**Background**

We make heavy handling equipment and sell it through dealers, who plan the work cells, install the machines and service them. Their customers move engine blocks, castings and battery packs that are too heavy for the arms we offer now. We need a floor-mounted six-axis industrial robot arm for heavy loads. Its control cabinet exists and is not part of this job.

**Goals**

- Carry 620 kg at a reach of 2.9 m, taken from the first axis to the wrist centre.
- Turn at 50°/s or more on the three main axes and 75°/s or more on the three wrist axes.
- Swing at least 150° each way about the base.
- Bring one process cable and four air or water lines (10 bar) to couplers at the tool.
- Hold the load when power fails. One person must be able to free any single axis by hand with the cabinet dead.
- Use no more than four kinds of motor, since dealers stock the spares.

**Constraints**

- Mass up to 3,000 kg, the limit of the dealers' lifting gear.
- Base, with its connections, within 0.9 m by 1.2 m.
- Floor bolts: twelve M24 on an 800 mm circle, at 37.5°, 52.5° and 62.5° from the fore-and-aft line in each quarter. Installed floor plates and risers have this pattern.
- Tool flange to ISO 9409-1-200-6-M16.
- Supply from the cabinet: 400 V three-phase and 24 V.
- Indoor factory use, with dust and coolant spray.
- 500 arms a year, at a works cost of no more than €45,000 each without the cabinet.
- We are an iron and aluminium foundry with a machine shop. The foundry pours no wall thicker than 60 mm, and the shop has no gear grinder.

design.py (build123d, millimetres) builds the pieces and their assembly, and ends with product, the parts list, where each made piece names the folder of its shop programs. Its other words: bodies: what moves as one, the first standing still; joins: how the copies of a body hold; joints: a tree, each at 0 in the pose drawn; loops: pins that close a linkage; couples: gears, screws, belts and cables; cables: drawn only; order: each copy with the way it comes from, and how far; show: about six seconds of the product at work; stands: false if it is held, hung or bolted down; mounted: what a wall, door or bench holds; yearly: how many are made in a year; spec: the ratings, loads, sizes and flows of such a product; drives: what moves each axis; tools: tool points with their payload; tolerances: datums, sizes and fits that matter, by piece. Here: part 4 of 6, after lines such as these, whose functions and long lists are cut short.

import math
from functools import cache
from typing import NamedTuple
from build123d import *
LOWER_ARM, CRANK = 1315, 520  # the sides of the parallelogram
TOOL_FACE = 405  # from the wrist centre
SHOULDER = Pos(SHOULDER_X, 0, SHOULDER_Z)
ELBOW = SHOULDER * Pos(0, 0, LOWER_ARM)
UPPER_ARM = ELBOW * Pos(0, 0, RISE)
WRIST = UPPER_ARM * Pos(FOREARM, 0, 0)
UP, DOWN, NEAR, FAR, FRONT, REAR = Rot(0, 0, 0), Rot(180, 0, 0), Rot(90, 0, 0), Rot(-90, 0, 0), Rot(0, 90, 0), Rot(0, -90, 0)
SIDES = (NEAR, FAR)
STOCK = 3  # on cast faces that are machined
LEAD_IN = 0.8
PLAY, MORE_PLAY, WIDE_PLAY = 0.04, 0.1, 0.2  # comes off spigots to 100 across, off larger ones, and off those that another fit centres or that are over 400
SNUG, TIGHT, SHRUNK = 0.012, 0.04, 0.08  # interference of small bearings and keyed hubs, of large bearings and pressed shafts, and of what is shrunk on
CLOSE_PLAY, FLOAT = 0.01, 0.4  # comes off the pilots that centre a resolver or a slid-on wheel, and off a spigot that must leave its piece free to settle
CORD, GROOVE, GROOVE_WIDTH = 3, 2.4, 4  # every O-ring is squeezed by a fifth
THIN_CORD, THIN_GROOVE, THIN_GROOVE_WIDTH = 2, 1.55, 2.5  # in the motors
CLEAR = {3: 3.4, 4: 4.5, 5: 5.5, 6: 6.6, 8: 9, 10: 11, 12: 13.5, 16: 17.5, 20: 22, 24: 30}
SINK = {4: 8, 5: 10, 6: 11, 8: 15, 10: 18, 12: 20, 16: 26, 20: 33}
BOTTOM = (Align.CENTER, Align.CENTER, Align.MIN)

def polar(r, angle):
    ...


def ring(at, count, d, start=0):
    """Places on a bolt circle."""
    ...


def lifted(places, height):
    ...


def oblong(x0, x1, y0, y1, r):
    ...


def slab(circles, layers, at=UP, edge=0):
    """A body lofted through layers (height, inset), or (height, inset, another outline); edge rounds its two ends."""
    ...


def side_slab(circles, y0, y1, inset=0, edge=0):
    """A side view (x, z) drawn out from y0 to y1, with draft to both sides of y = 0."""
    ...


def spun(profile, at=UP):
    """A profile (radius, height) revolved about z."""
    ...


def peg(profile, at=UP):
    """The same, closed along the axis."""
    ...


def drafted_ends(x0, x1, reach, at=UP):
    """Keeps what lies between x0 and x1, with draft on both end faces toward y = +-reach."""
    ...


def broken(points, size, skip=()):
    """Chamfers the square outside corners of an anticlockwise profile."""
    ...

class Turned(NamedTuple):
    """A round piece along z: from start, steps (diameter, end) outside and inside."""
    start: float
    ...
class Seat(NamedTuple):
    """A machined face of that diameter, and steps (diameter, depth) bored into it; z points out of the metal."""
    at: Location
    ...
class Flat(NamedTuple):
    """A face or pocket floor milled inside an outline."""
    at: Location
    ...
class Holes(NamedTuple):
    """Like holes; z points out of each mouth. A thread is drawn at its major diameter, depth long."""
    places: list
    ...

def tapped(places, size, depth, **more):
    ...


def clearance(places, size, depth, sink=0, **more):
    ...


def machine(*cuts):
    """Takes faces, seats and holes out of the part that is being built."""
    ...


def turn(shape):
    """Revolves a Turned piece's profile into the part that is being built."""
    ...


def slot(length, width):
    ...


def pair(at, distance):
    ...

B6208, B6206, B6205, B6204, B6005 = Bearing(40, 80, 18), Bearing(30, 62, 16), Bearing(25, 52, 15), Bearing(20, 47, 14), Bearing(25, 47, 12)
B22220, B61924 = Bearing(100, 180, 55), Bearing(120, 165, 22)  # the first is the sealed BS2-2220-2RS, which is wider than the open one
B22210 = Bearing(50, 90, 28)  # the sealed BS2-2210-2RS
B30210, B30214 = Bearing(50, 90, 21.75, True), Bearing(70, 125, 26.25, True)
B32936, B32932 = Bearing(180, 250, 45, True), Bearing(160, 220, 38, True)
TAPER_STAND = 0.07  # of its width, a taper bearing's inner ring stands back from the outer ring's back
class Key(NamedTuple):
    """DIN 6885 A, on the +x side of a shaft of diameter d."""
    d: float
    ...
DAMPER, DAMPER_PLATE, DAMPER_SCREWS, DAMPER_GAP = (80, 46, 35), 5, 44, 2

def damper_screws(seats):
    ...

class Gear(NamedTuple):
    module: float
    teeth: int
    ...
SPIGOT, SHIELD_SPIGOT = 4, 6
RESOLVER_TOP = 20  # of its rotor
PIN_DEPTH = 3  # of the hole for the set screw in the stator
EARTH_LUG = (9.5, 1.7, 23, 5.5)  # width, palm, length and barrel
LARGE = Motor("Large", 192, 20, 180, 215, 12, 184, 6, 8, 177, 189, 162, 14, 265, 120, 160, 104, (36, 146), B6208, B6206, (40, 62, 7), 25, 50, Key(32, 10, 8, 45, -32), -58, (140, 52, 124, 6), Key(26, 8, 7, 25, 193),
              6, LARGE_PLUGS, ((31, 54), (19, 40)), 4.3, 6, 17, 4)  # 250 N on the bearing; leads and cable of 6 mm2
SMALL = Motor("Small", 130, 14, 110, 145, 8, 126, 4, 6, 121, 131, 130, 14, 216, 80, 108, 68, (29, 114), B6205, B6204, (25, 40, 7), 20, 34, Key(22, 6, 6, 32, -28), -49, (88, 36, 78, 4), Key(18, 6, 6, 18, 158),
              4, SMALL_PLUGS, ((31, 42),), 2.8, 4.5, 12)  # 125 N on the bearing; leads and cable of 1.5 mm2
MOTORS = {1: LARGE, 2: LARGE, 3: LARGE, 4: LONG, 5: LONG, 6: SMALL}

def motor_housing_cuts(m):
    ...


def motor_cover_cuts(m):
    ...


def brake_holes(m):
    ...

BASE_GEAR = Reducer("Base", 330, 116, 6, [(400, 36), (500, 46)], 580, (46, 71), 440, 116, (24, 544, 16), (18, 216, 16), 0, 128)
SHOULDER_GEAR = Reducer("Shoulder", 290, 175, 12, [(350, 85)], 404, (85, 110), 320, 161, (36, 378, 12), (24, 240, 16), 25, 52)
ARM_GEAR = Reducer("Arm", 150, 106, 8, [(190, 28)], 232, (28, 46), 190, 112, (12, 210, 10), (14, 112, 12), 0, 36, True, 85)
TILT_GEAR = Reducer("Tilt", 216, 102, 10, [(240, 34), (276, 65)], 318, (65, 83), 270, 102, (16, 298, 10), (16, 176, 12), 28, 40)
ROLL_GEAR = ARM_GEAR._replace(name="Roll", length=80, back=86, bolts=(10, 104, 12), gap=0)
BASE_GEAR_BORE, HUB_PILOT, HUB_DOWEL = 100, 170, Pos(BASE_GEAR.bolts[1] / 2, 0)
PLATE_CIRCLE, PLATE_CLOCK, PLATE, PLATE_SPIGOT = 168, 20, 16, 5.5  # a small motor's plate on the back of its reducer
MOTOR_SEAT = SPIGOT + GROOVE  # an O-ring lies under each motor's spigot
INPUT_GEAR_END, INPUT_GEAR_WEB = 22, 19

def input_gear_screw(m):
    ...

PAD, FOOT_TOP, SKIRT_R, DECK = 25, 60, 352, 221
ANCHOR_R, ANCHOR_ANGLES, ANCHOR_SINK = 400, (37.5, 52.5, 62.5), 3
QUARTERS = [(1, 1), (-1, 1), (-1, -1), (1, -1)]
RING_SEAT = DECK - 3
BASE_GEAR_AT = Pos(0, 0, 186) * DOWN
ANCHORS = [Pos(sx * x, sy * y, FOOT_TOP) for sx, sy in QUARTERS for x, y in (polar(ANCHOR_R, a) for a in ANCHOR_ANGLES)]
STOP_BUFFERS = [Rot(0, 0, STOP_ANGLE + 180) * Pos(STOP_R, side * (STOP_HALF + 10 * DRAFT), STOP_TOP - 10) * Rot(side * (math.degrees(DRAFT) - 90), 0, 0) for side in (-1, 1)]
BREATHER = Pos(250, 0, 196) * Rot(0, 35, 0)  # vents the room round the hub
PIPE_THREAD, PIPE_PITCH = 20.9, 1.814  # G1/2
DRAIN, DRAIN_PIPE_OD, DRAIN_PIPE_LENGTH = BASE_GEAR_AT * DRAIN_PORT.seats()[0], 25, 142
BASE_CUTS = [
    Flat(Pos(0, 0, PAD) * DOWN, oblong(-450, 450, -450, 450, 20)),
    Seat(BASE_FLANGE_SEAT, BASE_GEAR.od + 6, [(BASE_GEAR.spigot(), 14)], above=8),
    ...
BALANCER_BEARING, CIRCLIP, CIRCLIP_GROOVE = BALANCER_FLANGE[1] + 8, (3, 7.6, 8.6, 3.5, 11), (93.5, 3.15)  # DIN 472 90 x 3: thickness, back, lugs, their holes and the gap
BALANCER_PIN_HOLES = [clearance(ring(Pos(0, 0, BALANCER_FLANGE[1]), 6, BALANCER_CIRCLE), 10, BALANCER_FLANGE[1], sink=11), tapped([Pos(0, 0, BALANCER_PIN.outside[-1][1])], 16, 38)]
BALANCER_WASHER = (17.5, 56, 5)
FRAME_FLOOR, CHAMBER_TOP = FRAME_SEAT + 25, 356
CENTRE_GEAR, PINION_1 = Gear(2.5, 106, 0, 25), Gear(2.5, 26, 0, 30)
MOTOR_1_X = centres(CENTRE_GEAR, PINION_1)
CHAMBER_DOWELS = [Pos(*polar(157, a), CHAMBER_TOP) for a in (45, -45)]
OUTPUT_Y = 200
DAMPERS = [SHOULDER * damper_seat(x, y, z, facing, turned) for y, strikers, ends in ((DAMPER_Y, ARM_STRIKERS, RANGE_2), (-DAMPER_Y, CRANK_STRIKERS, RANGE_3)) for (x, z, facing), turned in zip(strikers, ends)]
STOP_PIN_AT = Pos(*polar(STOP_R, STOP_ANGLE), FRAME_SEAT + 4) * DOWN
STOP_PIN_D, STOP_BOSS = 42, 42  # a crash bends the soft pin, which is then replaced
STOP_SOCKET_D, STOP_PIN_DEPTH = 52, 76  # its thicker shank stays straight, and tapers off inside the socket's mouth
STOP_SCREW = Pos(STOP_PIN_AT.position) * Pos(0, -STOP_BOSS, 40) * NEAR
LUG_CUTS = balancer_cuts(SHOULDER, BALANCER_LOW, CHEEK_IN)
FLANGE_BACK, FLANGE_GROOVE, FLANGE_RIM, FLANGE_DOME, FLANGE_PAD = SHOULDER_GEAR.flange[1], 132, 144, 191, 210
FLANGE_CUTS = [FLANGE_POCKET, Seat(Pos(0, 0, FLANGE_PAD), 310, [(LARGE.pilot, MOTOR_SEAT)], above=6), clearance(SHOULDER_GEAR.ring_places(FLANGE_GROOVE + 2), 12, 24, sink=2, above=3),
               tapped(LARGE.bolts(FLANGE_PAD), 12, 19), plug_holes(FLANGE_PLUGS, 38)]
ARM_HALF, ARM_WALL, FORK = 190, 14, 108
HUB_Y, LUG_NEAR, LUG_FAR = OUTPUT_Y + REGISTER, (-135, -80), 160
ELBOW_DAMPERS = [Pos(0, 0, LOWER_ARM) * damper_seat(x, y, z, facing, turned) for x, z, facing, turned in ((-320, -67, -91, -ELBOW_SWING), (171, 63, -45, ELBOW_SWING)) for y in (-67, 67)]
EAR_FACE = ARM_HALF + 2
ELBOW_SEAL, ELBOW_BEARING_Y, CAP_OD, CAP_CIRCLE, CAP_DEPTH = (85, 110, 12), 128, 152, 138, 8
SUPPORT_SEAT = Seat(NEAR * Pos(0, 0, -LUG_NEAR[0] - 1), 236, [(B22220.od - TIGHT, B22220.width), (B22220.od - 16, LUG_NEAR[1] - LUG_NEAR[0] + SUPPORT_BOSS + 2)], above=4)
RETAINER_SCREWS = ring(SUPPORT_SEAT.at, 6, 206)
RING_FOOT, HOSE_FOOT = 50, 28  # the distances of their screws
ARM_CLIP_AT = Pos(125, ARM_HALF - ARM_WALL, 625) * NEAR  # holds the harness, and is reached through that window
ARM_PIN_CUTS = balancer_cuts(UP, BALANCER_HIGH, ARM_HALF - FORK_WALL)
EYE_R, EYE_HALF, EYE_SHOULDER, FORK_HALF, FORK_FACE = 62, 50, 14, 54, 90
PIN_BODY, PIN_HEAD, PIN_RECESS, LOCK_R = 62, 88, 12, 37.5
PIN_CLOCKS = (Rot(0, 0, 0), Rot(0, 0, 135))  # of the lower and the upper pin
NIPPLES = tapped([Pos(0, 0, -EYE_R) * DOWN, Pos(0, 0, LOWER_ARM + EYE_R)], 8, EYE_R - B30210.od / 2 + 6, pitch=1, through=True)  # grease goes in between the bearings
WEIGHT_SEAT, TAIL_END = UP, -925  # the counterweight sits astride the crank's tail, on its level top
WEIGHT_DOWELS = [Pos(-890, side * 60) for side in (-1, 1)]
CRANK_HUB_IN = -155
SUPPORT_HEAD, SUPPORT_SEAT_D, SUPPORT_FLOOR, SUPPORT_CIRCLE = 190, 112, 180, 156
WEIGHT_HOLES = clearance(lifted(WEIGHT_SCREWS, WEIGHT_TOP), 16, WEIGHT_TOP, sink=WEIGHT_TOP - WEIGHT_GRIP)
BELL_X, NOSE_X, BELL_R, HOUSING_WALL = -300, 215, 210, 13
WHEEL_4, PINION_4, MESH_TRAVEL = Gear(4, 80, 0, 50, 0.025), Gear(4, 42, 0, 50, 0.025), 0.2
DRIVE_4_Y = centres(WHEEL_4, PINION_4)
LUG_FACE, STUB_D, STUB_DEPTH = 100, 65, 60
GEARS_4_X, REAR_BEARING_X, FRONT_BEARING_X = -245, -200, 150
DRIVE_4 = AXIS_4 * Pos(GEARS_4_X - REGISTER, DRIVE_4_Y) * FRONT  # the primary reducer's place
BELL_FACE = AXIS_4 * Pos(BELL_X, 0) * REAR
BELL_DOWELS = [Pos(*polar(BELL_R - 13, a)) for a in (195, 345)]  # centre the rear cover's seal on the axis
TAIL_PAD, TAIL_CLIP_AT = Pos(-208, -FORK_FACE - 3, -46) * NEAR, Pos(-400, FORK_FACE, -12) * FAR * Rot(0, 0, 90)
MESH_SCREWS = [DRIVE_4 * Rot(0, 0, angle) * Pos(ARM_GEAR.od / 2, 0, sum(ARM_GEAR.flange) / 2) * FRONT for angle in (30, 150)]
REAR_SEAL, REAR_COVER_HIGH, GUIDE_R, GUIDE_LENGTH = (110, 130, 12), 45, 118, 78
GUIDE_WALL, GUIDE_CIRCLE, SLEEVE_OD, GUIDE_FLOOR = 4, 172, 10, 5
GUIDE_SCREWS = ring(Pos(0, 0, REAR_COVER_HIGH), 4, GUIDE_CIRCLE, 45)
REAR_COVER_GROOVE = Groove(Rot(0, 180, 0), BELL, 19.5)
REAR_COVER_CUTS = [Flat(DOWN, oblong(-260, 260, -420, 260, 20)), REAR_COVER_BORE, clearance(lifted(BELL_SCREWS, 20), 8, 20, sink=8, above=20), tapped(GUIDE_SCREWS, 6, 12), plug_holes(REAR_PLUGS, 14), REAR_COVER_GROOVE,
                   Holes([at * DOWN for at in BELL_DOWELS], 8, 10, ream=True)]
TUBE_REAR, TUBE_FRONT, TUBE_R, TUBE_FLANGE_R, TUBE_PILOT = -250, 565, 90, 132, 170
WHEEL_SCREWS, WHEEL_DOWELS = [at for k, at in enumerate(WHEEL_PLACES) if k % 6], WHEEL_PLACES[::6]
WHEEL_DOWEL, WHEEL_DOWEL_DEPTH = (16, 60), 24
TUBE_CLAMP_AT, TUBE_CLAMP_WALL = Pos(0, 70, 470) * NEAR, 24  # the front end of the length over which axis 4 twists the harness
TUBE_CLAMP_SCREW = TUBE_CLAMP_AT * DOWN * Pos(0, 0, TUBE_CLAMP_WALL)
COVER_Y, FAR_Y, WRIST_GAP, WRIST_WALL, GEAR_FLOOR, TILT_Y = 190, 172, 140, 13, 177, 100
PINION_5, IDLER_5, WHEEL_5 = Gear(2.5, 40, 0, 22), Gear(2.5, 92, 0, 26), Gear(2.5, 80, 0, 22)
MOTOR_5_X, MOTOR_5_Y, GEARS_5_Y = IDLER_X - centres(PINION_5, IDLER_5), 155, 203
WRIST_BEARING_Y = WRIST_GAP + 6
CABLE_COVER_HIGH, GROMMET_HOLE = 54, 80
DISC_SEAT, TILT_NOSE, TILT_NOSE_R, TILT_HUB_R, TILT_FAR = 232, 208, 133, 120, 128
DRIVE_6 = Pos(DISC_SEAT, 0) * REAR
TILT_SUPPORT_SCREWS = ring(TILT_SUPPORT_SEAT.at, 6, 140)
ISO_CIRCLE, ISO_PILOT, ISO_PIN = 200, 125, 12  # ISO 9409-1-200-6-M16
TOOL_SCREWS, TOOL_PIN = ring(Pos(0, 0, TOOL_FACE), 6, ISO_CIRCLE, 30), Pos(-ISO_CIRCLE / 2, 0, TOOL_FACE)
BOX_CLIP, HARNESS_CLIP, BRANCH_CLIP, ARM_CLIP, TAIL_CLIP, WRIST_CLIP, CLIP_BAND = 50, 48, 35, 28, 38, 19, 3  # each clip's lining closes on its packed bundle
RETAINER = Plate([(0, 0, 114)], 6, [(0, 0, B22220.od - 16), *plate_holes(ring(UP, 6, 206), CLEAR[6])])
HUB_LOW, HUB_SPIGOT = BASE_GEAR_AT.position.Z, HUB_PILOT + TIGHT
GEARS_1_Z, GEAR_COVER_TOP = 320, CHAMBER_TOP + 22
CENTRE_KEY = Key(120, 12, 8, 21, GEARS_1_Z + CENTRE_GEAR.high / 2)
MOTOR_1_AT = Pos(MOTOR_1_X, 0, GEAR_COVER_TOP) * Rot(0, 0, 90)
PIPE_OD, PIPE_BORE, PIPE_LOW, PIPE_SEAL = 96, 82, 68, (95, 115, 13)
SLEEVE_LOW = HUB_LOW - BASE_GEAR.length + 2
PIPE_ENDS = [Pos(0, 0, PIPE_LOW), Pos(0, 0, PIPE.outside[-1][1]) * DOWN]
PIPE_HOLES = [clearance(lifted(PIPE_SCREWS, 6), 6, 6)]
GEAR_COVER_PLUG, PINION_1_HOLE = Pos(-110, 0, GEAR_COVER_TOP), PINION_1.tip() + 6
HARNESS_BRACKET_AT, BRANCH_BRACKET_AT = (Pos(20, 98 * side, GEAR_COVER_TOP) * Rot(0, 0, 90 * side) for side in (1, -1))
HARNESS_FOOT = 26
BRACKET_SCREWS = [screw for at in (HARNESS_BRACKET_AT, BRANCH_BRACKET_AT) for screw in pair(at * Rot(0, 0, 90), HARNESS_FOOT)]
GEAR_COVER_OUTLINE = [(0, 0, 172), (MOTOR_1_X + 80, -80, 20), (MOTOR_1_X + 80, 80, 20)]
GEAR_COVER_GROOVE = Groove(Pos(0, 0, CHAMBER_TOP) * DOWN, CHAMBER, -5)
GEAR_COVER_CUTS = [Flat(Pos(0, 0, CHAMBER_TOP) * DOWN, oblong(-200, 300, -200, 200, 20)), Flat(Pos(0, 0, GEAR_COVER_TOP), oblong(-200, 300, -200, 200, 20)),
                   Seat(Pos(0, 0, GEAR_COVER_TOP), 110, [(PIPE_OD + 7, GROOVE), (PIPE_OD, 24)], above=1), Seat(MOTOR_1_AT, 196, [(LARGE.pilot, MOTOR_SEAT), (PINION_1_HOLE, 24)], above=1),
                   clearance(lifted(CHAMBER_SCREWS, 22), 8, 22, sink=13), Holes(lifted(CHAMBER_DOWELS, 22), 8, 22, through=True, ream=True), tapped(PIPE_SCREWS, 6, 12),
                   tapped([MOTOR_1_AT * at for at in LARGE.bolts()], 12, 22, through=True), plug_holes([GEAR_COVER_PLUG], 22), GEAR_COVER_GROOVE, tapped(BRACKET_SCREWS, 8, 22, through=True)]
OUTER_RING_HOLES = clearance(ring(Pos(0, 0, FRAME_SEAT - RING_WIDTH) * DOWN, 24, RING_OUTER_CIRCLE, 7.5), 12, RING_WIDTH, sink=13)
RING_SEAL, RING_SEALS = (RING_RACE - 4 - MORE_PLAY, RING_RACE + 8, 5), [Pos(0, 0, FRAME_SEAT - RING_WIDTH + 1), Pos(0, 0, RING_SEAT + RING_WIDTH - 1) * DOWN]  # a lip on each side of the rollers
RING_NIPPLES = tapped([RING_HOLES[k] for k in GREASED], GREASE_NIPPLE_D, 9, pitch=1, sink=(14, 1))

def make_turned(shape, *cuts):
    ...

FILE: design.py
def make_centre_sleeve():
    """The hollow input of the axis-1 reducer."""
    top = GEARS_1_Z + CENTRE_GEAR.high
    return make_turned(Turned(SLEEVE_LOW, [(BASE_GEAR.input, GEARS_1_Z), (CENTRE_KEY.d + SHRUNK, top)], [(PIPE_SEAL[1], SLEEVE_LOW + PIPE_SEAL[2]), (BASE_GEAR_BORE, top)]), CENTRE_KEY.pocket())


@cache
def gear_cover_pattern():
    return slab(GEAR_COVER_OUTLINE, [(CHAMBER_TOP - STOCK, 0), (GEAR_COVER_TOP + STOCK, 0.8)])


def gear_cover_cores():
    return [peg([(d / 2 - 5, CHAMBER_TOP - 25), (d / 2 - STOCK, CHAMBER_TOP - STOCK), (d / 2 - STOCK, GEAR_COVER_TOP + STOCK), (d / 2 - 5, GEAR_COVER_TOP + 25)], Pos(x, 0)) for d, x in ((PIPE_OD, 0), (PINION_1_HOLE, MOTOR_1_X))]


def make_gear_cover():
    with BuildPart() as cover:
        add(gear_cover_pattern())
        add(gear_cover_cores(), mode=Mode.SUBTRACT)
        machine(*GEAR_COVER_CUTS)
    return cover.part


# ---------------------------------------------------------------- the gears: teeth, blank, keyway and holes
class Wheel(NamedTuple):
    teeth: Gear
    blank: Turned
    key: Key = None
    holes: list = ()


WHEEL_5_KEY = Key(32, 10, 8, 20, GEARS_5_Y + WHEEL_5.high / 2)
PINION_1_LENGTH, PINION_5_LENGTH, WHEEL_4_SEAT, END_WASHER = 53, 64, 45, (8.5, 40, 3)
WHEELS = {
    "Centre gear": Wheel(CENTRE_GEAR, Turned(0, [(CENTRE_GEAR.tip(), CENTRE_GEAR.high)], [(CENTRE_KEY.d, CENTRE_GEAR.high)]), CENTRE_KEY,  # threads for a puller, and holes through which a key reaches the hub's screws
                         [tapped(ring(Pos(0, 0, CENTRE_GEAR.high), 3, 170, 90), 12, CENTRE_GEAR.high, through=True), Holes(BASE_GEAR.bolt_places(Pos(0, 0, CENTRE_GEAR.high))[1::6], 20, CENTRE_GEAR.high, through=True)]),
    "Axis 1 pinion": Wheel(PINION_1, Turned(0, [(PINION_1.tip(), PINION_1.high), (52, PINION_1_LENGTH)], [(LARGE.nose.d, PINION_1_LENGTH)]), LARGE.nose),
    "Axis 4 wheel": Wheel(WHEEL_4, Turned(-48, [(REAR_SEAL[0], 0), (WHEEL_4.tip(), 50), (180, 56)], [(94, WHEEL_4_SEAT - GROOVE), (108, WHEEL_4_SEAT), (B32932.bore, 56)], LEAD_IN),
                          holes=[clearance(WHEEL_SCREWS, 12, WHEEL_4_SEAT, sink=13), Holes(WHEEL_DOWELS, WHEEL_DOWEL[0], WHEEL_4_SEAT, through=True, ream=True)]),
    "Axis 4 pinion": Wheel(PINION_4, Turned(0, [(PINION_4.tip(), 50)], [(60, WHEEL_4_SEAT), (ARM_GEAR.output, 50)]), holes=[clearance(ARM_GEAR.bolt_places(DOWN), 12, WHEEL_4_SEAT, sink=13)]),
    "Axis 5 pinion": Wheel(PINION_5, Turned(0, [(PINION_5.tip(), 22), (44, PINION_5_LENGTH)], [(SMALL.nose.d, PINION_5_LENGTH)]), SMALL.nose),
    "Axis 5 idler": Wheel(IDLER_5, Turned(0, [(IDLER_5.tip(), IDLER_5.high)], [(B6005.od - SNUG, B6005.width), (B6005.od - 6, IDLER_5.high - B6005.width), (B6005.od - SNUG, IDLER_5.high)])),
    "Axis 5 wheel": Wheel(WHEEL_5, Turned(0, [(WHEEL_5.tip(), 22)], [(WHEEL_5_KEY.d, 22)]), WHEEL_5_KEY)}


def make_wheel(name):
    teeth, blank, key, holes = WHEELS[name]
    with BuildPart() as wheel:
        turn(blank)
        add(teeth.gaps(), mode=Mode.SUBTRACT)
        if key:
            add(key.way(blank.start - 1, blank.outside[-1][1] + 1), mode=Mode.SUBTRACT)
        machine(*holes)
    return wheel.part


def make_wheel_dowel():
    """ISO 8735: the thread in its end is for the puller."""
    d, length = WHEEL_DOWEL
    return make_turned(Turned(0, [(d + SNUG, length)], edge=1.5), tapped([Pos(0, 0, length)], 8, 16))


TILT_INPUT_END = GEARS_5_Y + WHEEL_5.high - 0.5
TILT_INPUT_THREAD = tapped([Pos(0, 0, TILT_INPUT_END)], 8, 20)


def make_tilt_input():
    """The axis-5 reducer's input shaft, along z from the wrist centre. Its wheel slides on, so that no press loads the reducer's bearings; key and end screw hold it."""
    return make_turned(Turned(TILT_Y + INPUT_GEAR_END, [(TILT_GEAR.input + 8, TILT_Y + 34), (TILT_GEAR.input, GEARS_5_Y), (WHEEL_5_KEY.d - CLOSE_PLAY, TILT_INPUT_END)]), WHEEL_5_KEY.pocket(), TILT_INPUT_THREAD)


SUPPORT_Y = -LUG_NEAR[0] - 1
SUPPORT_SHAFT = Turned(SUPPORT_Y - B22220.width, [(B22220.bore + 2 * SNUG, SUPPORT_Y + 1), (SUPPORT_SEAT_D - 2, -CRANK_HUB_IN), (SUPPORT_SEAT_D + TIGHT, SUPPORT_FLOOR), (SUPPORT_HEAD, OUTPUT_Y - 2)], [(50, OUTPUT_Y - 2)], 1)
SUPPORT_HOLES = [clearance(ring(Pos(0, 0, OUTPUT_Y - 2), 8, SUPPORT_CIRCLE), 10, OUTPUT_Y - 2 - SUPPORT_FLOOR, sink=11)]  # its screwed head takes the bearing's moment
NUT_Y, NUT, NUT_PITCH, STUB_END, STUB_SEAT = ELBOW_BEARING_Y + B30214.width, (92, 12), 2, 170, 110  # KM14, M70x2
ELBOW_SHAFT = Turned(LUG_FACE - STUB_DEPTH, [(STUB_D + TIGHT, LUG_FACE), (ELBOW_SEAL[0], ELBOW_BEARING_Y - 4), (B30214.bore + 2 * SNUG, NUT_Y - 2), (B30214.bore, STUB_END)], [(CLEAR[16], STUB_SEAT), (28, STUB_END)], 1)
CAP_Y = EAR_FACE - CAP_DEPTH
ELBOW_CAP = Turned(CAP_Y - 6, [(B30214.od - TIGHT - MORE_PLAY, CAP_Y), (CAP_OD, CAP_Y + 10), (76, CAP_Y + 13)], [(110, CAP_Y + 2), (0, CAP_Y + 13)], 1)
CAP_HOLES = [clearance(ring(Pos(0, 0, CAP_Y + 10), 4, CAP_CIRCLE, 20), 5, 10, sink=5), Holes(ring(Pos(0, 0, CAP_Y + 10), 3, 108, 60), 6, 4)]  # a pin spanner turns the cap free by the last
PIN_FLOOR = FORK_FACE - PIN_RECESS
ROD_PIN = Turned(-58, [(B30210.bore + 2 * SNUG, EYE_HALF), (PIN_BODY - PLAY, PIN_FLOOR), (PIN_HEAD, PIN_FLOOR + 6)], edge=1)
PIN_HOLES = [tapped([Pos(0, 0, ROD_PIN.start) * DOWN], 16, 32), clearance([Pos(LOCK_R, 0, PIN_FLOOR + 6)], 6, 6), tapped([Pos(0, 0, PIN_FLOOR + 6)], 12, 20)]  # the last is for the puller
BUSH_SEAT = 70
ROD_BUSH = Turned(EYE_HALF, [(PIN_BODY - PLAY, PIN_FLOOR + 1), (PIN_HEAD, PIN_FLOOR + 8)], [(B30210.bore + 0.1, 60), (CLEAR[16], BUSH_SEAT), (SINK[16], PIN_FLOOR + 8)], 1)
WASHER_Y, ROD_SEAL = EYE_SHOULDER + B30210.width, (65, 90, 10)
ROD_WASHER = Turned(WASHER_Y, [(ROD_SEAL[0], EYE_HALF)], [(B30210.bore + 0.1, EYE_HALF)])  # the seal runs on it, and holds it until the pin is in
SPACER_Y = EYE_SHOULDER + TAPER_STAND * B30210.width
# The spacer is ground to the length that gives the two bearings their preload; its collar keeps it in line for the pin.
ROD_SPACER = Turned(-SPACER_Y, [(60, -2), (B30210.od - 11, 2), (60, SPACER_Y)], [(B30210.bore + 0.1, SPACER_Y)])
IDLER_BEARINGS = 19
IDLER_END = IDLER_BEARINGS + IDLER_5.high
IDLER_PIN = Turned(-28, [(B6005.bore + TIGHT, 0), (31, IDLER_BEARINGS), (B6005.bore + SNUG, IDLER_END - 0.5)])
IDLER_PIN_HOLES = [tapped([Pos(0, 0, IDLER_END - 0.5)], 10, 20)]
WRIST_SHAFT_FLANGE = (154, 8)  # it passes the bearing's shoulder in the far cheek; screwed to the tilt housing, it takes the bearing's moment
WRIST_SHAFT_HOLES = clearance([FAR.inverse() * at for at in lifted(TILT_SUPPORT_SCREWS, WRIST_SHAFT_FLANGE[1])], 6, WRIST_SHAFT_FLANGE[1])
WRIST_SHAFT = Turned(88, [(B61924.bore + TIGHT, TILT_FAR), (WRIST_SHAFT_FLANGE[0], TILT_FAR + WRIST_SHAFT_FLANGE[1]), (128, WRIST_BEARING_Y), (B61924.bore + TIGHT, WRIST_BEARING_Y + B61924.width)],
                     [(104, WRIST_BEARING_Y), (96, WRIST_BEARING_Y + B61924.width)], 1)
COIL_THREAD = tapped([Pos(*polar(54, 50), WRIST_BEARING_Y + B61924.width) * Rot(0, 0, 90)], 6, 12)  # for the clip at the coil's inner end, which takes all pull off motor 6's plugs
MOTOR_PLATE = Turned(-PLATE_SPIGOT, [(ROLL_GEAR.output, 0), (ROLL_GEAR.nose - 2, PLATE)], [(60, PLATE - MOTOR_SEAT), (SMALL.pilot, PLATE)])
MOTOR_PLATE_HOLES = [clearance(ring(Pos(0, 0, PLATE), 4, PLATE_CIRCLE, PLATE_CLOCK), 8, PLATE, sink=8), tapped(SMALL.bolts(PLATE), 8, 10)]


def make_lock_nut():
    with BuildPart() as nut:
        turn(Turned(0, [(NUT[0] - 12, 1), NUT], [(B30214.bore, NUT[1])]))
        with PolarLocations(NUT[0] / 2, 4):
            Box(7, 8, 2 * NUT[1] + 2, mode=Mode.SUBTRACT)
    return nut.part


# ---------------------------------------------------------------- the tool on the turning disc, along z from the wrist centre
TOOL_FLANGE, BLOCK_START, BLOCK_END, BLOCK, TOOL_SPIGOT = 450, 600, 858, (112, 104), 60
TOOL_ADAPTER = Turned(TOOL_FACE - 6, [(ISO_PILOT - MORE_PLAY, TOOL_FACE), (236, TOOL_FLANGE), (96, BLOCK_START), (TOOL_SPIGOT - PLAY, BLOCK_START + 24)], [(50, BLOCK_START - 16), (0, BLOCK_START + 24)], 1)
BLOCK_PIN = Pos(-39, 0, BLOCK_START)
ADAPTER_HOLES = [clearance(lifted(TOOL_SCREWS, TOOL_FLANGE - TOOL_FACE), 16, TOOL_FLANGE - TOOL_FACE), Holes([TOOL_PIN * DOWN], ISO_PIN + MORE_PLAY, 14, ream=True), Holes([BLOCK_PIN], 8, 10, ream=True),
                 clearance([Pos(0, 0, BLOCK_START + 24)], 16, 40)]
BLOCK_SECTION = broken([(sx * BLOCK[0] / 2, sy * BLOCK[1] / 2) for sx, sy in QUARTERS], 6)
COUPLER, COUPLERS = (84, 40, 34), [Pos(-22, -BLOCK[1] / 2, 790) * NEAR, Pos(-10, BLOCK[1] / 2, 650) * FAR]
BLOCK_CUTS = [Seat(Pos(0, 0, BLOCK_START) * DOWN, 0, [(TOOL_SPIGOT, 26)]), tapped([Pos(0, 0, BLOCK_START + 26) * DOWN], 16, 32), Holes([BLOCK_PIN * DOWN], 8, 12, ream=True),
              tapped([at for coupler in COUPLERS for at in pair(coupler * Pos(10, 0), 44)], 6, 14), tapped([Pos(32, -BLOCK[1] / 2, z) * NEAR for z in (660, 712)], 12, 18)]


def make_tool_block():
    with BuildPart() as block:
        with BuildSketch(Plane.XY.offset(BLOCK_START)):
            Polygon(*BLOCK_SECTION, align=None)
        extrude(amount=BLOCK_END - BLOCK_START)
        machine(*BLOCK_CUTS)
    return block.part


def make_coupler():
    with BuildPart() as coupler:
        Box(*COUPLER, align=BOTTOM)
        fillet(coupler.edges().filter_by(Axis.Z), 8)
        machine(clearance(pair(Pos(10, 0, COUPLER[2]), 44), 6, COUPLER[2], sink=16))
    return coupler.part


def make_grommet():
    with BuildPart() as grommet:
        add(spun([(GROMMET_HOLE / 2 + more, z) for more, z in ((-6, -22), (-1, -22), (1, -18), (1, 0), (5, 0), (5, 5), (-3, 6), (-6, 3))]))
    return grommet.part


# ---------------------------------------------------------------- hose rings and brackets
HOOP_R, HOOP_BORE, HOOP_WIDTH, HOOP_HIGH, HOOP_SCREWS = 77, 112, 36, 78, 132
HOOP_SPLIT = Pos(0, 0, HOOP_HIGH)
HOOP_FOOT_CUTS = [Flat(DOWN, oblong(-80, 80, -30, 30, 12)), Flat(HOOP_SPLIT, oblong(-95, 95, -30, 30, 12)), clearance(pair(Pos(0, 0, 36), RING_FOOT), 8, 36, sink=22, above=2), tapped(pair(HOOP_SPLIT, HOOP_SCREWS), 6, 14)]
HOOP_CAP_CUTS = [Flat(HOOP_SPLIT * DOWN, oblong(-95, 95, -30, 30, 12)), clearance(pair(HOOP_SPLIT * Pos(0, 0, 24), HOOP_SCREWS), 6, 24),
                 *[Flat(HOOP_SPLIT * Pos(side * (HOOP_SCREWS / 2 + 8), 0, 24), slot(28, 12), 30) for side in (-1, 1)]]


def hoop(circles, keep):
    """Half a hose ring, drawn with draft from its middle."""
    half = HOOP_WIDTH / 2
    with BuildPart() as piece:
        add(side_slab(circles, -half, half, edge=3))
        add(peg([(HOOP_BORE / 2 + 3, -half - 1), (HOOP_BORE / 2, 0), (HOOP_BORE / 2 + 3, half + 1)], HOOP_SPLIT * NEAR), mode=Mode.SUBTRACT)
        add(drafted_ends(*keep, 100, REAR), mode=Mode.INTERSECT)
    return piece.part


def hoop_foot_pattern():
    return hoop([(-52, -4, 8), (52, -4, 8), (0, HOOP_HIGH, HOOP_R)], (-1, HOOP_HIGH + 1))


def hoop_cap_pattern():
    return hoop([(0, HOOP_HIGH, HOOP_R), (0, HOOP_HIGH - 20, HOOP_R)], (HOOP_HIGH - 1, 200))


def hoop_cap_cores():
    """The channel that runs round the cap from screw to screw."""
    band = spun([(HOOP_R - 4, -7), (HOOP_R + 18, -9), (HOOP_R + 19, 0), (HOOP_R + 18, 9), (HOOP_R - 4, 7)], HOOP_SPLIT * NEAR)
    return [band & drafted_ends(HOOP_HIGH + 28, 200, 100, REAR)]


def make_hoop_foot():
    with BuildPart() as foot:
        add(hoop_foot_pattern())
        machine(*HOOP_FOOT_CUTS)
    return foot.part


def make_hoop_cap():
    with BuildPart() as cap:
        add(hoop_cap_pattern())
        add(hoop_cap_cores(), mode=Mode.SUBTRACT)
        machine(*HOOP_CAP_CUTS)
    return cap.part


class Bracket(NamedTuple):
    """A strip along x with one bend up: the foot runs from 'start' to 'bend', and the leg on from there."""
    width: float
    thickness: float
    start: float
    bend: float
    angle: float
    leg: float
    foot_holes: list
    leg_holes: list

    def leg_at(self):
        """The leg's underside where the bend ends; the inner radius is one thickness."""
        return Pos(self.bend, 0, 2 * self.thickness) * Rot(0, -self.angle, 0) * Pos(0, 0, -2 * self.thickness)


HOSE_BRACKET = Bracket(56, 3, -14, 16, 50, 62, [(0, y, CLEAR[8]) for y in (-HOSE_FOOT / 2, HOSE_FOOT / 2)], [(48, y, 6) for y in (-18, 18)])
VALVE_BRACKET = Bracket(84, 4, -42, 48, 90, 115, [(x, 0, CLEAR[8]) for x in (-25, 25)], [(x, y, 21) for x in (38, 88) for y in (-21, 21)])
# The clips on these two end the length over which axis 1 twists the harness. They stand on either side of the crank's swing
HARNESS_BRACKET = Bracket(50, 6, -14, 57, 90, 256, [(0, y, CLEAR[8]) for y in (-HARNESS_FOOT / 2, HARNESS_FOOT / 2)], [])
BRANCH_BRACKET, HARNESS_LEAN = HARNESS_BRACKET._replace(bend=74, leg=196), 60  # the far clip leans forward by that angle, the near one lies level
HARNESS_THREAD = tapped([HARNESS_BRACKET.leg_at() * Pos(HARNESS_BRACKET.leg - 12, 0, HARNESS_BRACKET.thickness) * Rot(0, 0, 270 - HARNESS_LEAN)], 6, HARNESS_BRACKET.thickness, through=True)
BRANCH_THREAD = tapped([BRANCH_BRACKET.leg_at() * Pos(BRANCH_BRACKET.leg - 12, 0) * Rot(0, 180, 0)], 6, BRANCH_BRACKET.thickness, through=True)


def make_bracket(b, *cuts):
    t = b.thickness
    with BuildPart() as bracket:
        for at, x0, x1, holes in ((UP, b.start, b.bend, b.foot_holes), (b.leg_at(), 0, b.leg, b.leg_holes)):
            with BuildSketch(Plane(at)):
                with Locations(((x0 + x1) / 2, 0)):
                    Rectangle(x1 - x0, b.width)
                for x, y, d in holes:
                    with Locations((x, y)):
                        Circle(d / 2, mode=Mode.SUBTRACT)
            extrude(amount=t)
        with BuildSketch(Plane.YZ.offset(b.bend)):
            with Locations((0, t / 2)):
                Rectangle(b.width, t)
        revolve(axis=Axis((b.bend, 0, 2 * t), (0, -1, 0)), revolution_arc=b.angle)
        machine(*cuts)
    return bracket.part


def make_fitting():
    """G1/2 bulkhead hose fitting; its hexagon bears on z = 0."""
    with BuildPart() as fitting:
        with BuildSketch():
            RegularPolygon(15, 6, major_radius=False)
        extrude(amount=14)
        add(peg([(8, -42), (8, -18), (PIPE_THREAD / 2, -18), (PIPE_THREAD / 2, 1), (12, 1), (12, 34), (8, 34), (8, 50)]))
        Hole(5)
    return fitting.part


def make_fitting_nut():
    with BuildPart() as nut:
        with BuildSketch():
            RegularPolygon(13.5, 6, major_radius=False)
            Circle(PIPE_THREAD / 2, mode=Mode.SUBTRACT)
        extrude(amount=5)
    return nut.part


# ---------------------------------------------------------------- the build: every copy with its body and place, in the order of assembly
PLACES, BODIES, JOINS, PIECES = {}, {}, [], {}


def way(at):
    """The direction of a place's z axis."""
    return [round(v, 6) + 0 for v in at.z_axis.direction]


def copies(piece, body, places):
    names = []
    for place in places if isinstance(places, list) else [places]:
        PLACES.setdefault(piece, []).append(place)
        names.append(f"{piece}-{len(PLACES[piece])}")
    BODIES.setdefault(body, []).extend(names)
    return names


def join(names, other, how="press"):
    JOINS.extend([name, other, how] for name in ([names] if isinstance(names, str) else names))

class Bench:
    """One assembly, or a group that is built aside."""

    def __init__(self, name=""):
        self.name, self.steps = name, []

    def move(self, names, side, travel):
        self.steps.append({"put": names, "from": way(side), "travel": travel} if self.steps and side else {"put": names})

    def put(self, piece, body, places, side=None, travel=100, into=None, how="press"):
        """Copies come from where the z axis of side points, or else along their own z."""
        names = copies(piece, body, places)
        self.move(names, side or PLACES[piece][-1], travel)
        if into:
            join(names, into, how)
        return names[0]

    def unit(self, parts, side, travel):
        """The parts (piece, body, place) of one bought unit, or pieces that go in together."""
        names = [copies(*part)[0] for part in parts]
        self.move(names, side, travel)
        return names

    def bearing(self, number, at, outer, inner, side=None, travel=100):
        """outer and inner: the body of each ring, and the copy that it is pressed into or onto."""
        names = self.unit([(f"Bearing {number} outer ring", outer[0], at), (f"Bearing {number} inner ring", inner[0], at)], side or at, travel)
        for name, (_, seat) in zip(names, (outer, inner)):
            if seat:
                join(name, seat)
        return names

    def o_ring(self, bore, body, at, side=None, travel=60, cord=CORD):
        PIECES[f"O-ring {bore}x{cord}"] = {"bought": f"O-ring {bore} x {cord}, nbr", "finish": "black rubber", "material": "rubber NBR", "grams": round(bore * cord ** 2 / 324, 1)}
        self.put(f"O-ring {bore}x{cord}", body, at, side, travel)

    def screws(self, size, length, body, places, at=UP, travel=0, aside=None, locked=True):
        """Class 12.9; the locking compound also seals their threads. aside: the move that brings them in line, where the straight way is not open."""
        piece = f"Screw M{size}x{length}" + ", thread lock" * locked
        PIECES[piece] = {"bought": f"ISO4762 M{size}x{length}", "finish": "zinc steel"}
        for direction in sorted({tuple(way(at * place)) for place in places}):
            self.put(piece, body, [at * place for place in places if tuple(way(at * place)) == direction], travel=travel or length + 30)
            if aside:
                self.steps[-1] = {"put": self.steps[-1]["put"], "path": [[(travel or length + 10) * v for v in direction], aside]}

    def end_screw(self, body, at, length, travel=40):
        """Holds a gear against the shoulder of its shaft."""
        self.put("End washer", body, at, travel=travel)
        self.screws(8, length, body, [Pos(0, 0, END_WASHER[2])], at)

    def earth(self, body, at, travel=60):
        self.put("Earth lug", body, at, travel=travel)
        self.screws(5, 10, body, [Pos(0, 0, EARTH_LUG[1])], at, travel, locked=False)

    def clip(self, piece, body, at, length=16, travel=60):
        self.put(piece, body, at, travel=travel)
        self.screws(6, length, body, [Pos(0, 0, CLIP_BAND)], at, travel)

    def dampers(self, body, seats, at=UP):
        for seat in seats:
            self.put("Damper", body, at * seat, travel=45)
        self.screws(8, 20, body, lifted(damper_screws(seats), DAMPER_PLATE), at, 55)

    def fit(self, group, side, travel, path=None):
        self.steps.append({"group": group.name, "steps": group.steps})
        self.steps.append({"put": ["@" + group.name], **({"path": path} if path else {"from": way(side), "travel": travel})})


DRIVE_PARTS = {}  # for each axis: its stator and rotor
MOTOR_AT = {}


def build_motor(number, at, body):
    """A servo with brake and resolver; gives its bench and its shaft."""
    bench, spindle, rotor, m = Bench(f"motor {number}"), Bench(f"rotor {number}"), f"rotor {number}", MOTORS[number]
    size, series, rear_end = m.size, m.series().size, at * Pos(0, 0, m.housing - m.series().housing)
    front, rear, key = ("6208", "6206", "Key 10x8x45") if m is LARGE else ("6205", "6204", "Key 6x6x32")
    housing = bench.put(f"{size} motor housing", body, at)
    stator = bench.put(f"{size} stator", body, at, travel=180, into=housing)
    bench.put("Set screw M6x10, thread lock", body, at * m.stator_pin() * Pos(0, 0, 10 - PIN_DEPTH), travel=30)
    shaft = spindle.put(f"{size} motor shaft", rotor, at)
    magnets = spindle.put(f"{size} rotor", rotor, at, travel=230, into=shaft)
    bench.bearing(front, at * Pos(0, 0, m.front_wall - m.front.width), (body, housing), (rotor, shaft), travel=180)
    bench.fit(spindle, at, 260)  # a sleeve through the seal's empty bore backs the bearing's inner ring
    bench.bearing(rear, at * Pos(0, 0, m.rear_at()), (body, None), (rotor, shaft), travel=120)
    bench.put(f"{series} motor seal", body, at * Pos(0, 0, m.seal[2] - SPIGOT) * DOWN, travel=80, into=housing)
    bench.put(f"{series} wave spring", body, at * Pos(0, 0, m.rear_at() + m.rear.width), travel=100)
    bench.o_ring(m.stator, body, at * Pos(0, 0, m.housing - THIN_GROOVE / 2), travel=120, cord=THIN_CORD)
    bench.put(f"{series} end shield", body, rear_end, travel=120)
    bench.earth(body, at * m.earth())
    bench.put("Key 8x7x25" if m is LARGE else "Key 6x6x18", rotor, at * m.brake_key.at(), into=shaft)
    disc = bench.unit([(f"{series} brake body", body, rear_end), (f"{series} brake disc", rotor, rear_end)], at, 100)[1]
    join(disc, shaft)
    bench.screws(m.brake[3], 40, body, brake_holes(m)[0].seats(), at)
    resolver = at * Pos(0, 0, m.brake_end())
    join(bench.unit([("Resolver stator", body, resolver), ("Resolver rotor", rotor, resolver)], at, 40)[1], shaft)
    bench.screws(4, 10, body, m.resolver_screws(4), resolver)
    bench.put("Resolver washer", rotor, resolver * Pos(0, 0, RESOLVER_TOP), travel=20)
    bench.screws(5, 12, rotor, [Pos(0, 0, RESOLVER_TOP + 1.5)], resolver)
    bench.put(f"{series} cover O-ring", body, at * m.cover_groove().at, travel=110)
    bench.put(f"{series} motor cover", body, rear_end, travel=110)
    bench.screws(m.tie, 50 if m is LARGE else 40, body, motor_cover_cuts(m)[1].seats(), at)
    bench.put(key, rotor, at * m.nose.at(), into=shaft)
    DRIVE_PARTS[number], MOTOR_AT[number] = [stator, magnets], at
    return bench, shaft


def plug_in(bench, number, body):
    m = MOTORS[number]
    for plug, hole in zip(m.plugs, m.sockets()):
        bench.put(plug.name, body, MOTOR_AT[number] * hole.seats()[0], travel=20)


def fit_motor(bench, motor, number, body, travel):
    m, at = MOTORS[number], MOTOR_AT[number]
    bench.o_ring(m.pilot - 2 * CORD, body, at * Pos(0, 0, -SPIGOT - GROOVE / 2), travel=travel)
    bench.fit(motor, at, travel)
    bench.screws(m.bolt, 35 if m is LARGE else 25 if number == 5 else 20, body, motor_housing_cuts(m)[3].seats(), at, 400 if number == 5 else m.length)


def fit_input_gear(motor, shaft, number, r):
    m, at, rotor = MOTORS[number], MOTOR_AT[number], f"rotor {number}"
    gear = motor.put(f"{r.name} reducer input gear", rotor, at, at * DOWN, 90, into=shaft)
    motor.screws(8, 35, rotor, [input_gear_screw(m)], at, 150)
    return gear


def build_reducer(r, at, case, output, *more):
    """The unit with the O-rings on its spigots."""
    bench = Bench(f"reducer {len(PLACES.get(r.name + ' reducer case', [])) + 1} of {r.name.lower()}")
    parts = bench.unit([(f"{r.name} reducer case", case, at), (f"{r.name} reducer output", output, at), *more], None, 0)
    for d, z, side in r.o_rings():
        bench.o_ring(d - 5, case, at * Pos(0, 0, z), at * side, 100)
    return bench, parts


def build_roll_drive(number, r, at, case, output):
    """Reducer, plate and small motor in line, for axes 4 and 6."""
    bench, parts = build_reducer(r, at, case, output)
    for port in r.oil_ports().seats():
        bench.put("Reducer plug", case, at * port, travel=20)
    plate = at * Pos(0, 0, r.back)
    bench.o_ring(r.output, case, plate * Pos(0, 0, -GROOVE / 2))
    bench.put("Motor plate", case, plate, travel=40)
    bench.screws(8, 20, case, MOTOR_PLATE_HOLES[0].seats(), plate)
    motor, shaft = build_motor(number, plate * Pos(0, 0, PLATE) * Rot(0, 0, 180 if number == 4 else -90), case)
    gear = fit_input_gear(motor, shaft, number, r)
    fit_motor(bench, motor, number, case, 130)
    return bench, [gear, parts[1]]


def build_hose_ring(bench, body, at, screw):
    bench.put("Hose ring foot", body, at)
    bench.screws(8, screw, body, HOOP_FOOT_CUTS[2].seats(), at)
    bench.put("Hose ring cap", body, at)
    bench.screws(6, 35, body, HOOP_CAP_CUTS[1].seats(), at)


def meshed(gear, toward, gap):
    """Turns a gear so that a tooth, or a gap, points that way."""
    return Rot(0, 0, toward + gap * 180 / gear.teeth)


LINE, UNITS = Bench(), {}  # the gears' oil, and the sealant on the faces of the reducers' outputs, the axis-1 hub and the connector box, are not drawn

# base and axis 1
LINE.put("Base", "base", UP)
LINE.put("Foot pad", "base", [UP, Rot(0, 0, 180), Pos(0, 0, PAD) * DOWN, Pos(0, 0, PAD) * Rot(0, 180, 0)], DOWN, 40)
LINE.put("Anchor washer", "base", lifted(ANCHORS, -ANCHOR_SINK), travel=220)
LINE.put("Anchor bolt", "base", lifted(ANCHORS, 4 - ANCHOR_SINK), travel=280)
LINE.put("Breather", "base", BREATHER, travel=30)
for at in STOP_BUFFERS:
    LINE.put("Stop buffer", "base", at, travel=30)
LINE.put("Axis 1 seal", "base", Pos(0, 0, RING_SEAT - 2) * DOWN, UP, 160, into="Base-1")
frame = Bench("frame")
frame.put("Frame", "frame", UP)
frame.put("Stop pin", "frame", STOP_PIN_AT, travel=90)
frame.put("Set screw M10x16, thread lock", "frame", STOP_SCREW * Pos(0, 0, 16 + (STOP_SOCKET_D - PLAY) / 2 - STOP_BOSS), travel=30)
frame.dampers("frame", DAMPERS)
_, outer_ring, *lips = frame.unit([("Slewing ring inner", "base", UP), ("Slewing ring outer", "frame", UP), *[("Slewing ring seal", "frame", at) for at in RING_SEALS]], DOWN, 140)
join(outer_ring, "Frame-1")
join(lips, outer_ring)
frame.screws(12, 55, "frame", OUTER_RING_HOLES.seats())
for at in RING_NIPPLES.seats():
    frame.put("Grease nipple", "frame", at, travel=20)
LINE.fit(frame, UP, 150)
LINE.screws(12, 40, "base", BASE_CUTS[6].seats(), travel=240)
reducer, parts = build_reducer(BASE_GEAR, BASE_GEAR_AT, "base", "frame", ("Base reducer centre sleeve", "centre gear", UP))
reducer.put("Pipe seal", "centre gear", Pos(0, 0, SLEEVE_LOW), DOWN, 30, into=parts[2])
reducer.put("Dowel 10x24", "frame", HUB_DOWEL * Pos(0, 0, HUB_LOW - 13), travel=180, into=parts[1])
join(reducer.put("Axis 1 hub", "frame", UP, travel=180, into=parts[1]), "Frame-1")
UNITS[1] = [parts[2], parts[1]]
LINE.fit(reducer, DOWN, 360)
LINE.screws(16, 140, "frame", BASE_GEAR.bolt_places(Pos(0, 0, FRAME_FLOOR)), travel=1050)
LINE.screws(16, 50, "base", BASE_GEAR.ring_places(BASE_GEAR.flange[1]), BASE_GEAR_AT)
LINE.put("Drain pipe", "base", DRAIN, travel=170)
LINE.put("Drain plug", "base", DRAIN * Pos(0, 0, DRAIN_PIPE_LENGTH), travel=30)
LINE.put("Key 12x8x21", "centre gear", CENTRE_KEY.at(), travel=20, into=parts[2])
LINE.put("Centre gear", "centre gear", Pos(0, 0, GEARS_1_Z), travel=900, into=parts[2])
LINE.put("Dowel 8x24", "frame", lifted(CHAMBER_DOWELS, -13), into="Frame-1")
LINE.put("Gear cover O-ring", "frame", GEAR_COVER_GROOVE.at, UP, 900)
LINE.put("Gear cover", "frame", UP, travel=900)
LINE.screws(8, 25, "frame", GEAR_COVER_CUTS[4].seats())
LINE.put("Oil plug", "frame", GEAR_COVER_PLUG * Pos(0, 0, -1))
LINE.o_ring(PIPE_OD, "frame", Pos(0, 0, GEAR_COVER_TOP - GROOVE / 2), travel=900)
LINE.put("Cable pipe", "frame", UP, travel=1150)
LINE.screws(6, 16, "frame", PIPE_HOLES[0].seats())
for at in PIPE_ENDS:
    LINE.put("Bell mouth", "frame", at, at * DOWN, 30, into="Cable pipe-1", how="snap")
FRAME_CLIP_AT, BRANCH_CLIP_AT = HARNESS_BRACKET_AT * HARNESS_THREAD.places[0], BRANCH_BRACKET_AT * BRANCH_THREAD.places[0]
for name, at, clip_at in (("Harness", HARNESS_BRACKET_AT, FRAME_CLIP_AT), ("Branch", BRANCH_BRACKET_AT, BRANCH_CLIP_AT)):
    holder = Bench(f"{name.lower()} bracket")
    holder.put(f"{name} bracket", "frame", at)
    holder.clip(f"{name} clip", "frame", clip_at, 12)
    LINE.fit(holder, None, 0, path=[[0, 0, 20], [0, -math.copysign(30, at.position.Y), 0], [0, 0, 900]])
LINE.screws(8, 25, "frame", lifted(BRACKET_SCREWS, HARNESS_BRACKET.thickness), travel=200)
motor, shaft = build_motor(1, MOTOR_1_AT, "frame")
at = MOTOR_1_AT * Pos(0, 0, -SPIGOT - 2 - PINION_1_LENGTH)
motor.put("Axis 1 pinion", "rotor 1", at, DOWN, 70, into=shaft)
motor.end_screw("rotor 1", at * DOWN, 20)
fit_motor(LINE, motor, 1, "frame", 900)
plug_in(LINE, 1, "frame")

# lower arm, crank and the shoulder's drives
arm, crank = Bench("lower arm and crank"), Bench("crank")
arm.put("Lower arm", "lower arm", SHOULDER)
arm.dampers("lower arm", ELBOW_DAMPERS, SHOULDER)
crank.put("Crank", "crank", SHOULDER)
crank.put("Support shaft", "crank", SHOULDER * NEAR, travel=140, into="Crank-1")
crank.screws(10, 30, "crank", SUPPORT_HOLES[0].seats(), SHOULDER * NEAR)
arm.bearing("22220", SHOULDER * NEAR * Pos(0, 0, SUPPORT_SHAFT.start), ("lower arm", "Lower arm-1"), ("crank", "Support shaft-1"), travel=130)
arm.put("Bearing retainer", "lower arm", SHOULDER * SUPPORT_SEAT.at)
arm.screws(6, 16, "lower arm", lifted(RETAINER_SCREWS, RETAINER.thickness), SHOULDER)
arm.fit(crank, NEAR, 320)
arm.put("Arm clip", "lower arm", SHOULDER * ARM_CLIP_AT, travel=60)
arm.screws(6, 16, "lower arm", [Pos(0, 0, CLIP_BAND)], SHOULDER * ARM_CLIP_AT, 420)
LINE.fit(arm, UP, 620)
for number, side, body in ((2, FAR, "lower arm"), (3, NEAR, "crank")):
    at = SHOULDER * side * Pos(0, 0, OUTPUT_Y)
    reducer, parts = build_reducer(SHOULDER_GEAR, at, "frame", body)
    LINE.fit(reducer, at, 180)
    LINE.screws(16, 180, body, SHOULDER_GEAR.through_holes().seats(), at)
    flange = at * Rot(0, 0, 180 * (side is FAR))  # on both sides the drain plug is at the bottom, and the other one sets the oil's level
    LINE.put("Motor flange", "frame", flange)
    LINE.screws(12, 70, "frame", FLANGE_CUTS[2].seats(), at)
    LINE.put("Oil plug", "frame", [flange * place for place in FLANGE_CUTS[4].seats()])
    motor, shaft = build_motor(number, at * Pos(0, 0, FLANGE_PAD), "frame")
    UNITS[number] = [fit_input_gear(motor, shaft, number, SHOULDER_GEAR), parts[1]]
    fit_motor(LINE, motor, number, "frame", 200)
    plug_in(LINE, number, "frame")

# upper arm with axis 4
upper = Bench("upper arm")
upper.put("Arm housing", "upper arm", ELBOW)
upper.bearing("32936", UPPER_ARM * Pos(FRONT_BEARING_X, 0) * FRONT, ("upper arm", "Arm housing-1"), ("wrist", "Arm tube-1"))
upper.put("Tube seal", "upper arm", UPPER_ARM * Pos(NOSE_X - 1, 0) * REAR, FRONT, into="Arm housing-1")
tube, at = Bench("arm tube"), UPPER_ARM * FRONT
tube.put("Arm tube", "wrist", at)
tube.steps.append({"put": copies("Tube clamp", "wrist", at * TUBE_CLAMP_AT), "path": [[0, -20, 0], [140, 0, 0]]})
tube.screws(8, 35, "wrist", [TUBE_CLAMP_SCREW], at)
upper.fit(tube, at, 520)
upper.bearing("32932", UPPER_ARM * Pos(REAR_BEARING_X, 0) * REAR, ("upper arm", "Arm housing-1"), ("wrist", "Arm tube-1"), travel=420)
drive, UNITS[4] = build_roll_drive(4, ARM_GEAR, ELBOW * DRIVE_4, "upper arm", "pinion 4")
upper.fit(drive, REAR, 700)
plug_in(upper, 4, "upper arm")
upper.put("Shim", "wrist", UPPER_ARM * Pos(REAR_BEARING_X - B32932.width, 0) * REAR, travel=360)  # chosen to give the two bearings their preload
upper.o_ring(102, "wrist", UPPER_ARM * Pos(TUBE_REAR - GROOVE / 2, 0) * REAR, travel=360)
for name, body, y, screw in (("Axis 4 pinion", "pinion 4", DRIVE_4_Y, 55), ("Axis 4 wheel", "wrist", 0, 50)):
    at = UPPER_ARM * Pos(GEARS_4_X - WHEEL_4.high, y) * FRONT
    upper.put(name, body, at, REAR, 360)
    upper.screws(12, screw, body, WHEELS[name].holes[0].seats(), at)
upper.put("Wheel dowel", "wrist", [at * place for place in lifted(WHEEL_DOWELS, -WHEEL_4_SEAT - WHEEL_DOWEL_DEPTH)], travel=150, into="Arm tube-1")
join(upper.steps[-1]["put"], "Axis 4 wheel-1")
for at in lifted(MESH_SCREWS, 20):  # the backlash is set with both gears on, and only then is the reducer's flange tightened
    upper.put("Set screw M12x20, thread lock", "upper arm", ELBOW * at, travel=40)
upper.screws(10, 35, "upper arm", [at * DOWN for at in ARM_GEAR.ring_places(ARM_GEAR.flange[0])], ELBOW * DRIVE_4, 130)
bell = ELBOW * BELL_FACE
upper.put("Dowel 8x20", "upper arm", [bell * at for at in lifted(BELL_DOWELS, -11)], into="Arm housing-1")
upper.put("Rear cover O-ring", "upper arm", bell * REAR_COVER_GROOVE.at, REAR, 320)
upper.put("Rear cover", "upper arm", bell, travel=320)
upper.screws(8, 25, "upper arm", REAR_COVER_CUTS[2].seats(), bell)
upper.put("Rear seal", "upper arm", bell * Pos(0, 0, REAR_COVER_HIGH - 1) * DOWN, REAR, into="Rear cover-1")
upper.put("Oil plug", "upper arm", [bell * at for at in REAR_COVER_CUTS[4].seats()])
upper.put("Cable guide", "upper arm", bell * Pos(0, 0, REAR_COVER_HIGH), travel=260)
upper.put("Sleeve", "upper arm", [bell * at for at in GUIDE_SCREWS], into="Cable guide-1")
upper.screws(6, 16, "upper arm", lifted(GUIDE_SCREWS, GUIDE_FLOOR + 1), bell)
upper.clip("Tail clip", "upper arm", ELBOW * TAIL_CLIP_AT)
LINE.fit(upper, UP, 260)
for side in SIDES:
    at = ELBOW * side
    shaft = LINE.put("Elbow shaft", "upper arm", at, travel=200, into="Arm housing-1")
    LINE.screws(16, 100, "upper arm", [Pos(0, 0, STUB_SEAT)], at)
    LINE.put("Elbow seal", "lower arm", at * Pos(0, 0, FORK + 4), into="Lower arm-1")
    LINE.bearing("30214", at * Pos(0, 0, ELBOW_BEARING_Y), ("lower arm", "Lower arm-1"), ("upper arm", shaft))
    LINE.put("Lock nut, thread lock", "upper arm", at * Pos(0, 0, NUT_Y))
    LINE.put("Elbow cap", "lower arm", at)
    LINE.screws(5, 14, "lower arm", CAP_HOLES[0].seats(), at)

# rod and counterweight
rod = Bench("rod")
rod.put("Rod", "rod", SHOULDER * Pos(-CRANK, 0))
pivots = [(SHOULDER * Pos(-CRANK, 0), "crank"), (ELBOW * Pos(-CRANK, 0), "upper arm")]
for k, (pivot, body) in enumerate(pivots, 1):
    rod.put("Rod spacer", body, pivot * NEAR)
    for side in SIDES:
        rod.bearing("30210", pivot * side * Pos(0, 0, EYE_SHOULDER), ("rod", "Rod-1"), (body, f"Rod pin-{k}"))
        rod.put("Rod washer", body, pivot * side)
        rod.put("Rod seal", "rod", pivot * side * Pos(0, 0, EYE_HALF - 1 - ROD_SEAL[2]), into="Rod-1")  # its lip points out, so that old grease passes it
for at in NIPPLES.places:
    rod.put("Grease nipple", "rod", SHOULDER * Pos(-CRANK, 0) * at, travel=20)
LINE.fit(rod, None, 0, path=[[-72, 0, 187], [-300, 0, 0]])
for (pivot, body), clock in zip(pivots, PIN_CLOCKS):
    LINE.put("Rod pin", body, pivot * NEAR * clock, travel=170)
    LINE.screws(6, 16, body, PIN_HOLES[1].seats(), pivot * NEAR * clock)
    LINE.put("Rod bush", body, pivot * FAR)
    LINE.screws(16, 40, body, [Pos(0, 0, BUSH_SEAT)], pivot * FAR)
LINE.put("Dowel 12x24", "crank", [SHOULDER * at for at in lifted(WEIGHT_DOWELS, -13)], into="Crank-1")
weight = Bench("counterweight")
weight.put("Counterweight", "crank", SHOULDER)
weight.steps.append({"put": copies("Ballast", "crank", SHOULDER), "in_place": "poured"})
LINE.fit(weight, WEIGHT_SEAT, 400)
LINE.screws(16, 100, "crank", WEIGHT_HOLES.seats(), SHOULDER, 200)

# balancer: it goes on empty, with the lower arm upright, and is then charged through its valve
pins = [(LUG_CUTS[0].at, "frame", "Frame-1", "rod"), (SHOULDER * ARM_PIN_CUTS[0].at, "lower arm", "Lower arm-1", "tube")]
LOW_EYE, HIGH_EYE = lifted([at for at, *_ in pins], BALANCER_BEARING + B22210.width / 2)
balancer = Bench("balancer")
balancer.unit([("Balancer tube", "balancer tube", HIGH_EYE), ("Balancer rod", "balancer rod", LOW_EYE)], None, 0)
for at, body, casting, half in pins:
    pin = LINE.put("Balancer pin", body, at, travel=60, into=casting)
    LINE.screws(10, 30, body, BALANCER_PIN_HOLES[0].seats(), at)
    balancer.bearing("22210", at * Pos(0, 0, BALANCER_BEARING), (f"balancer {half}", f"Balancer {half}-1"), (body, pin), travel=60)
    balancer.put("Circlip", f"balancer {half}", at * Pos(0, 0, BALANCER_BEARING + B22210.width), travel=30, into=f"Balancer {half}-1", how="snap")
LINE.fit(balancer, FAR, 150)
for at, body, *_ in pins:
    end = at * Pos(0, 0, BALANCER_BEARING + B22210.width)
    LINE.put("Balancer washer", body, end, travel=40)
    LINE.screws(16, 40, body, [Pos(0, 0, BALANCER_WASHER[2])], end)

# wrist with axes 5 and 6
wrist, tilt = Bench("wrist"), Bench("tilt housing")
tilt.put("Tilt housing", "tilt", WRIST)
drive, UNITS[6] = build_roll_drive(6, ROLL_GEAR, WRIST * DRIVE_6, "tilt", "disc")
tilt.fit(drive, FRONT, 340)
tilt.screws(10, 35, "tilt", [at * DOWN for at in ROLL_GEAR.ring_places(ROLL_GEAR.flange[0])], WRIST * DRIVE_6)
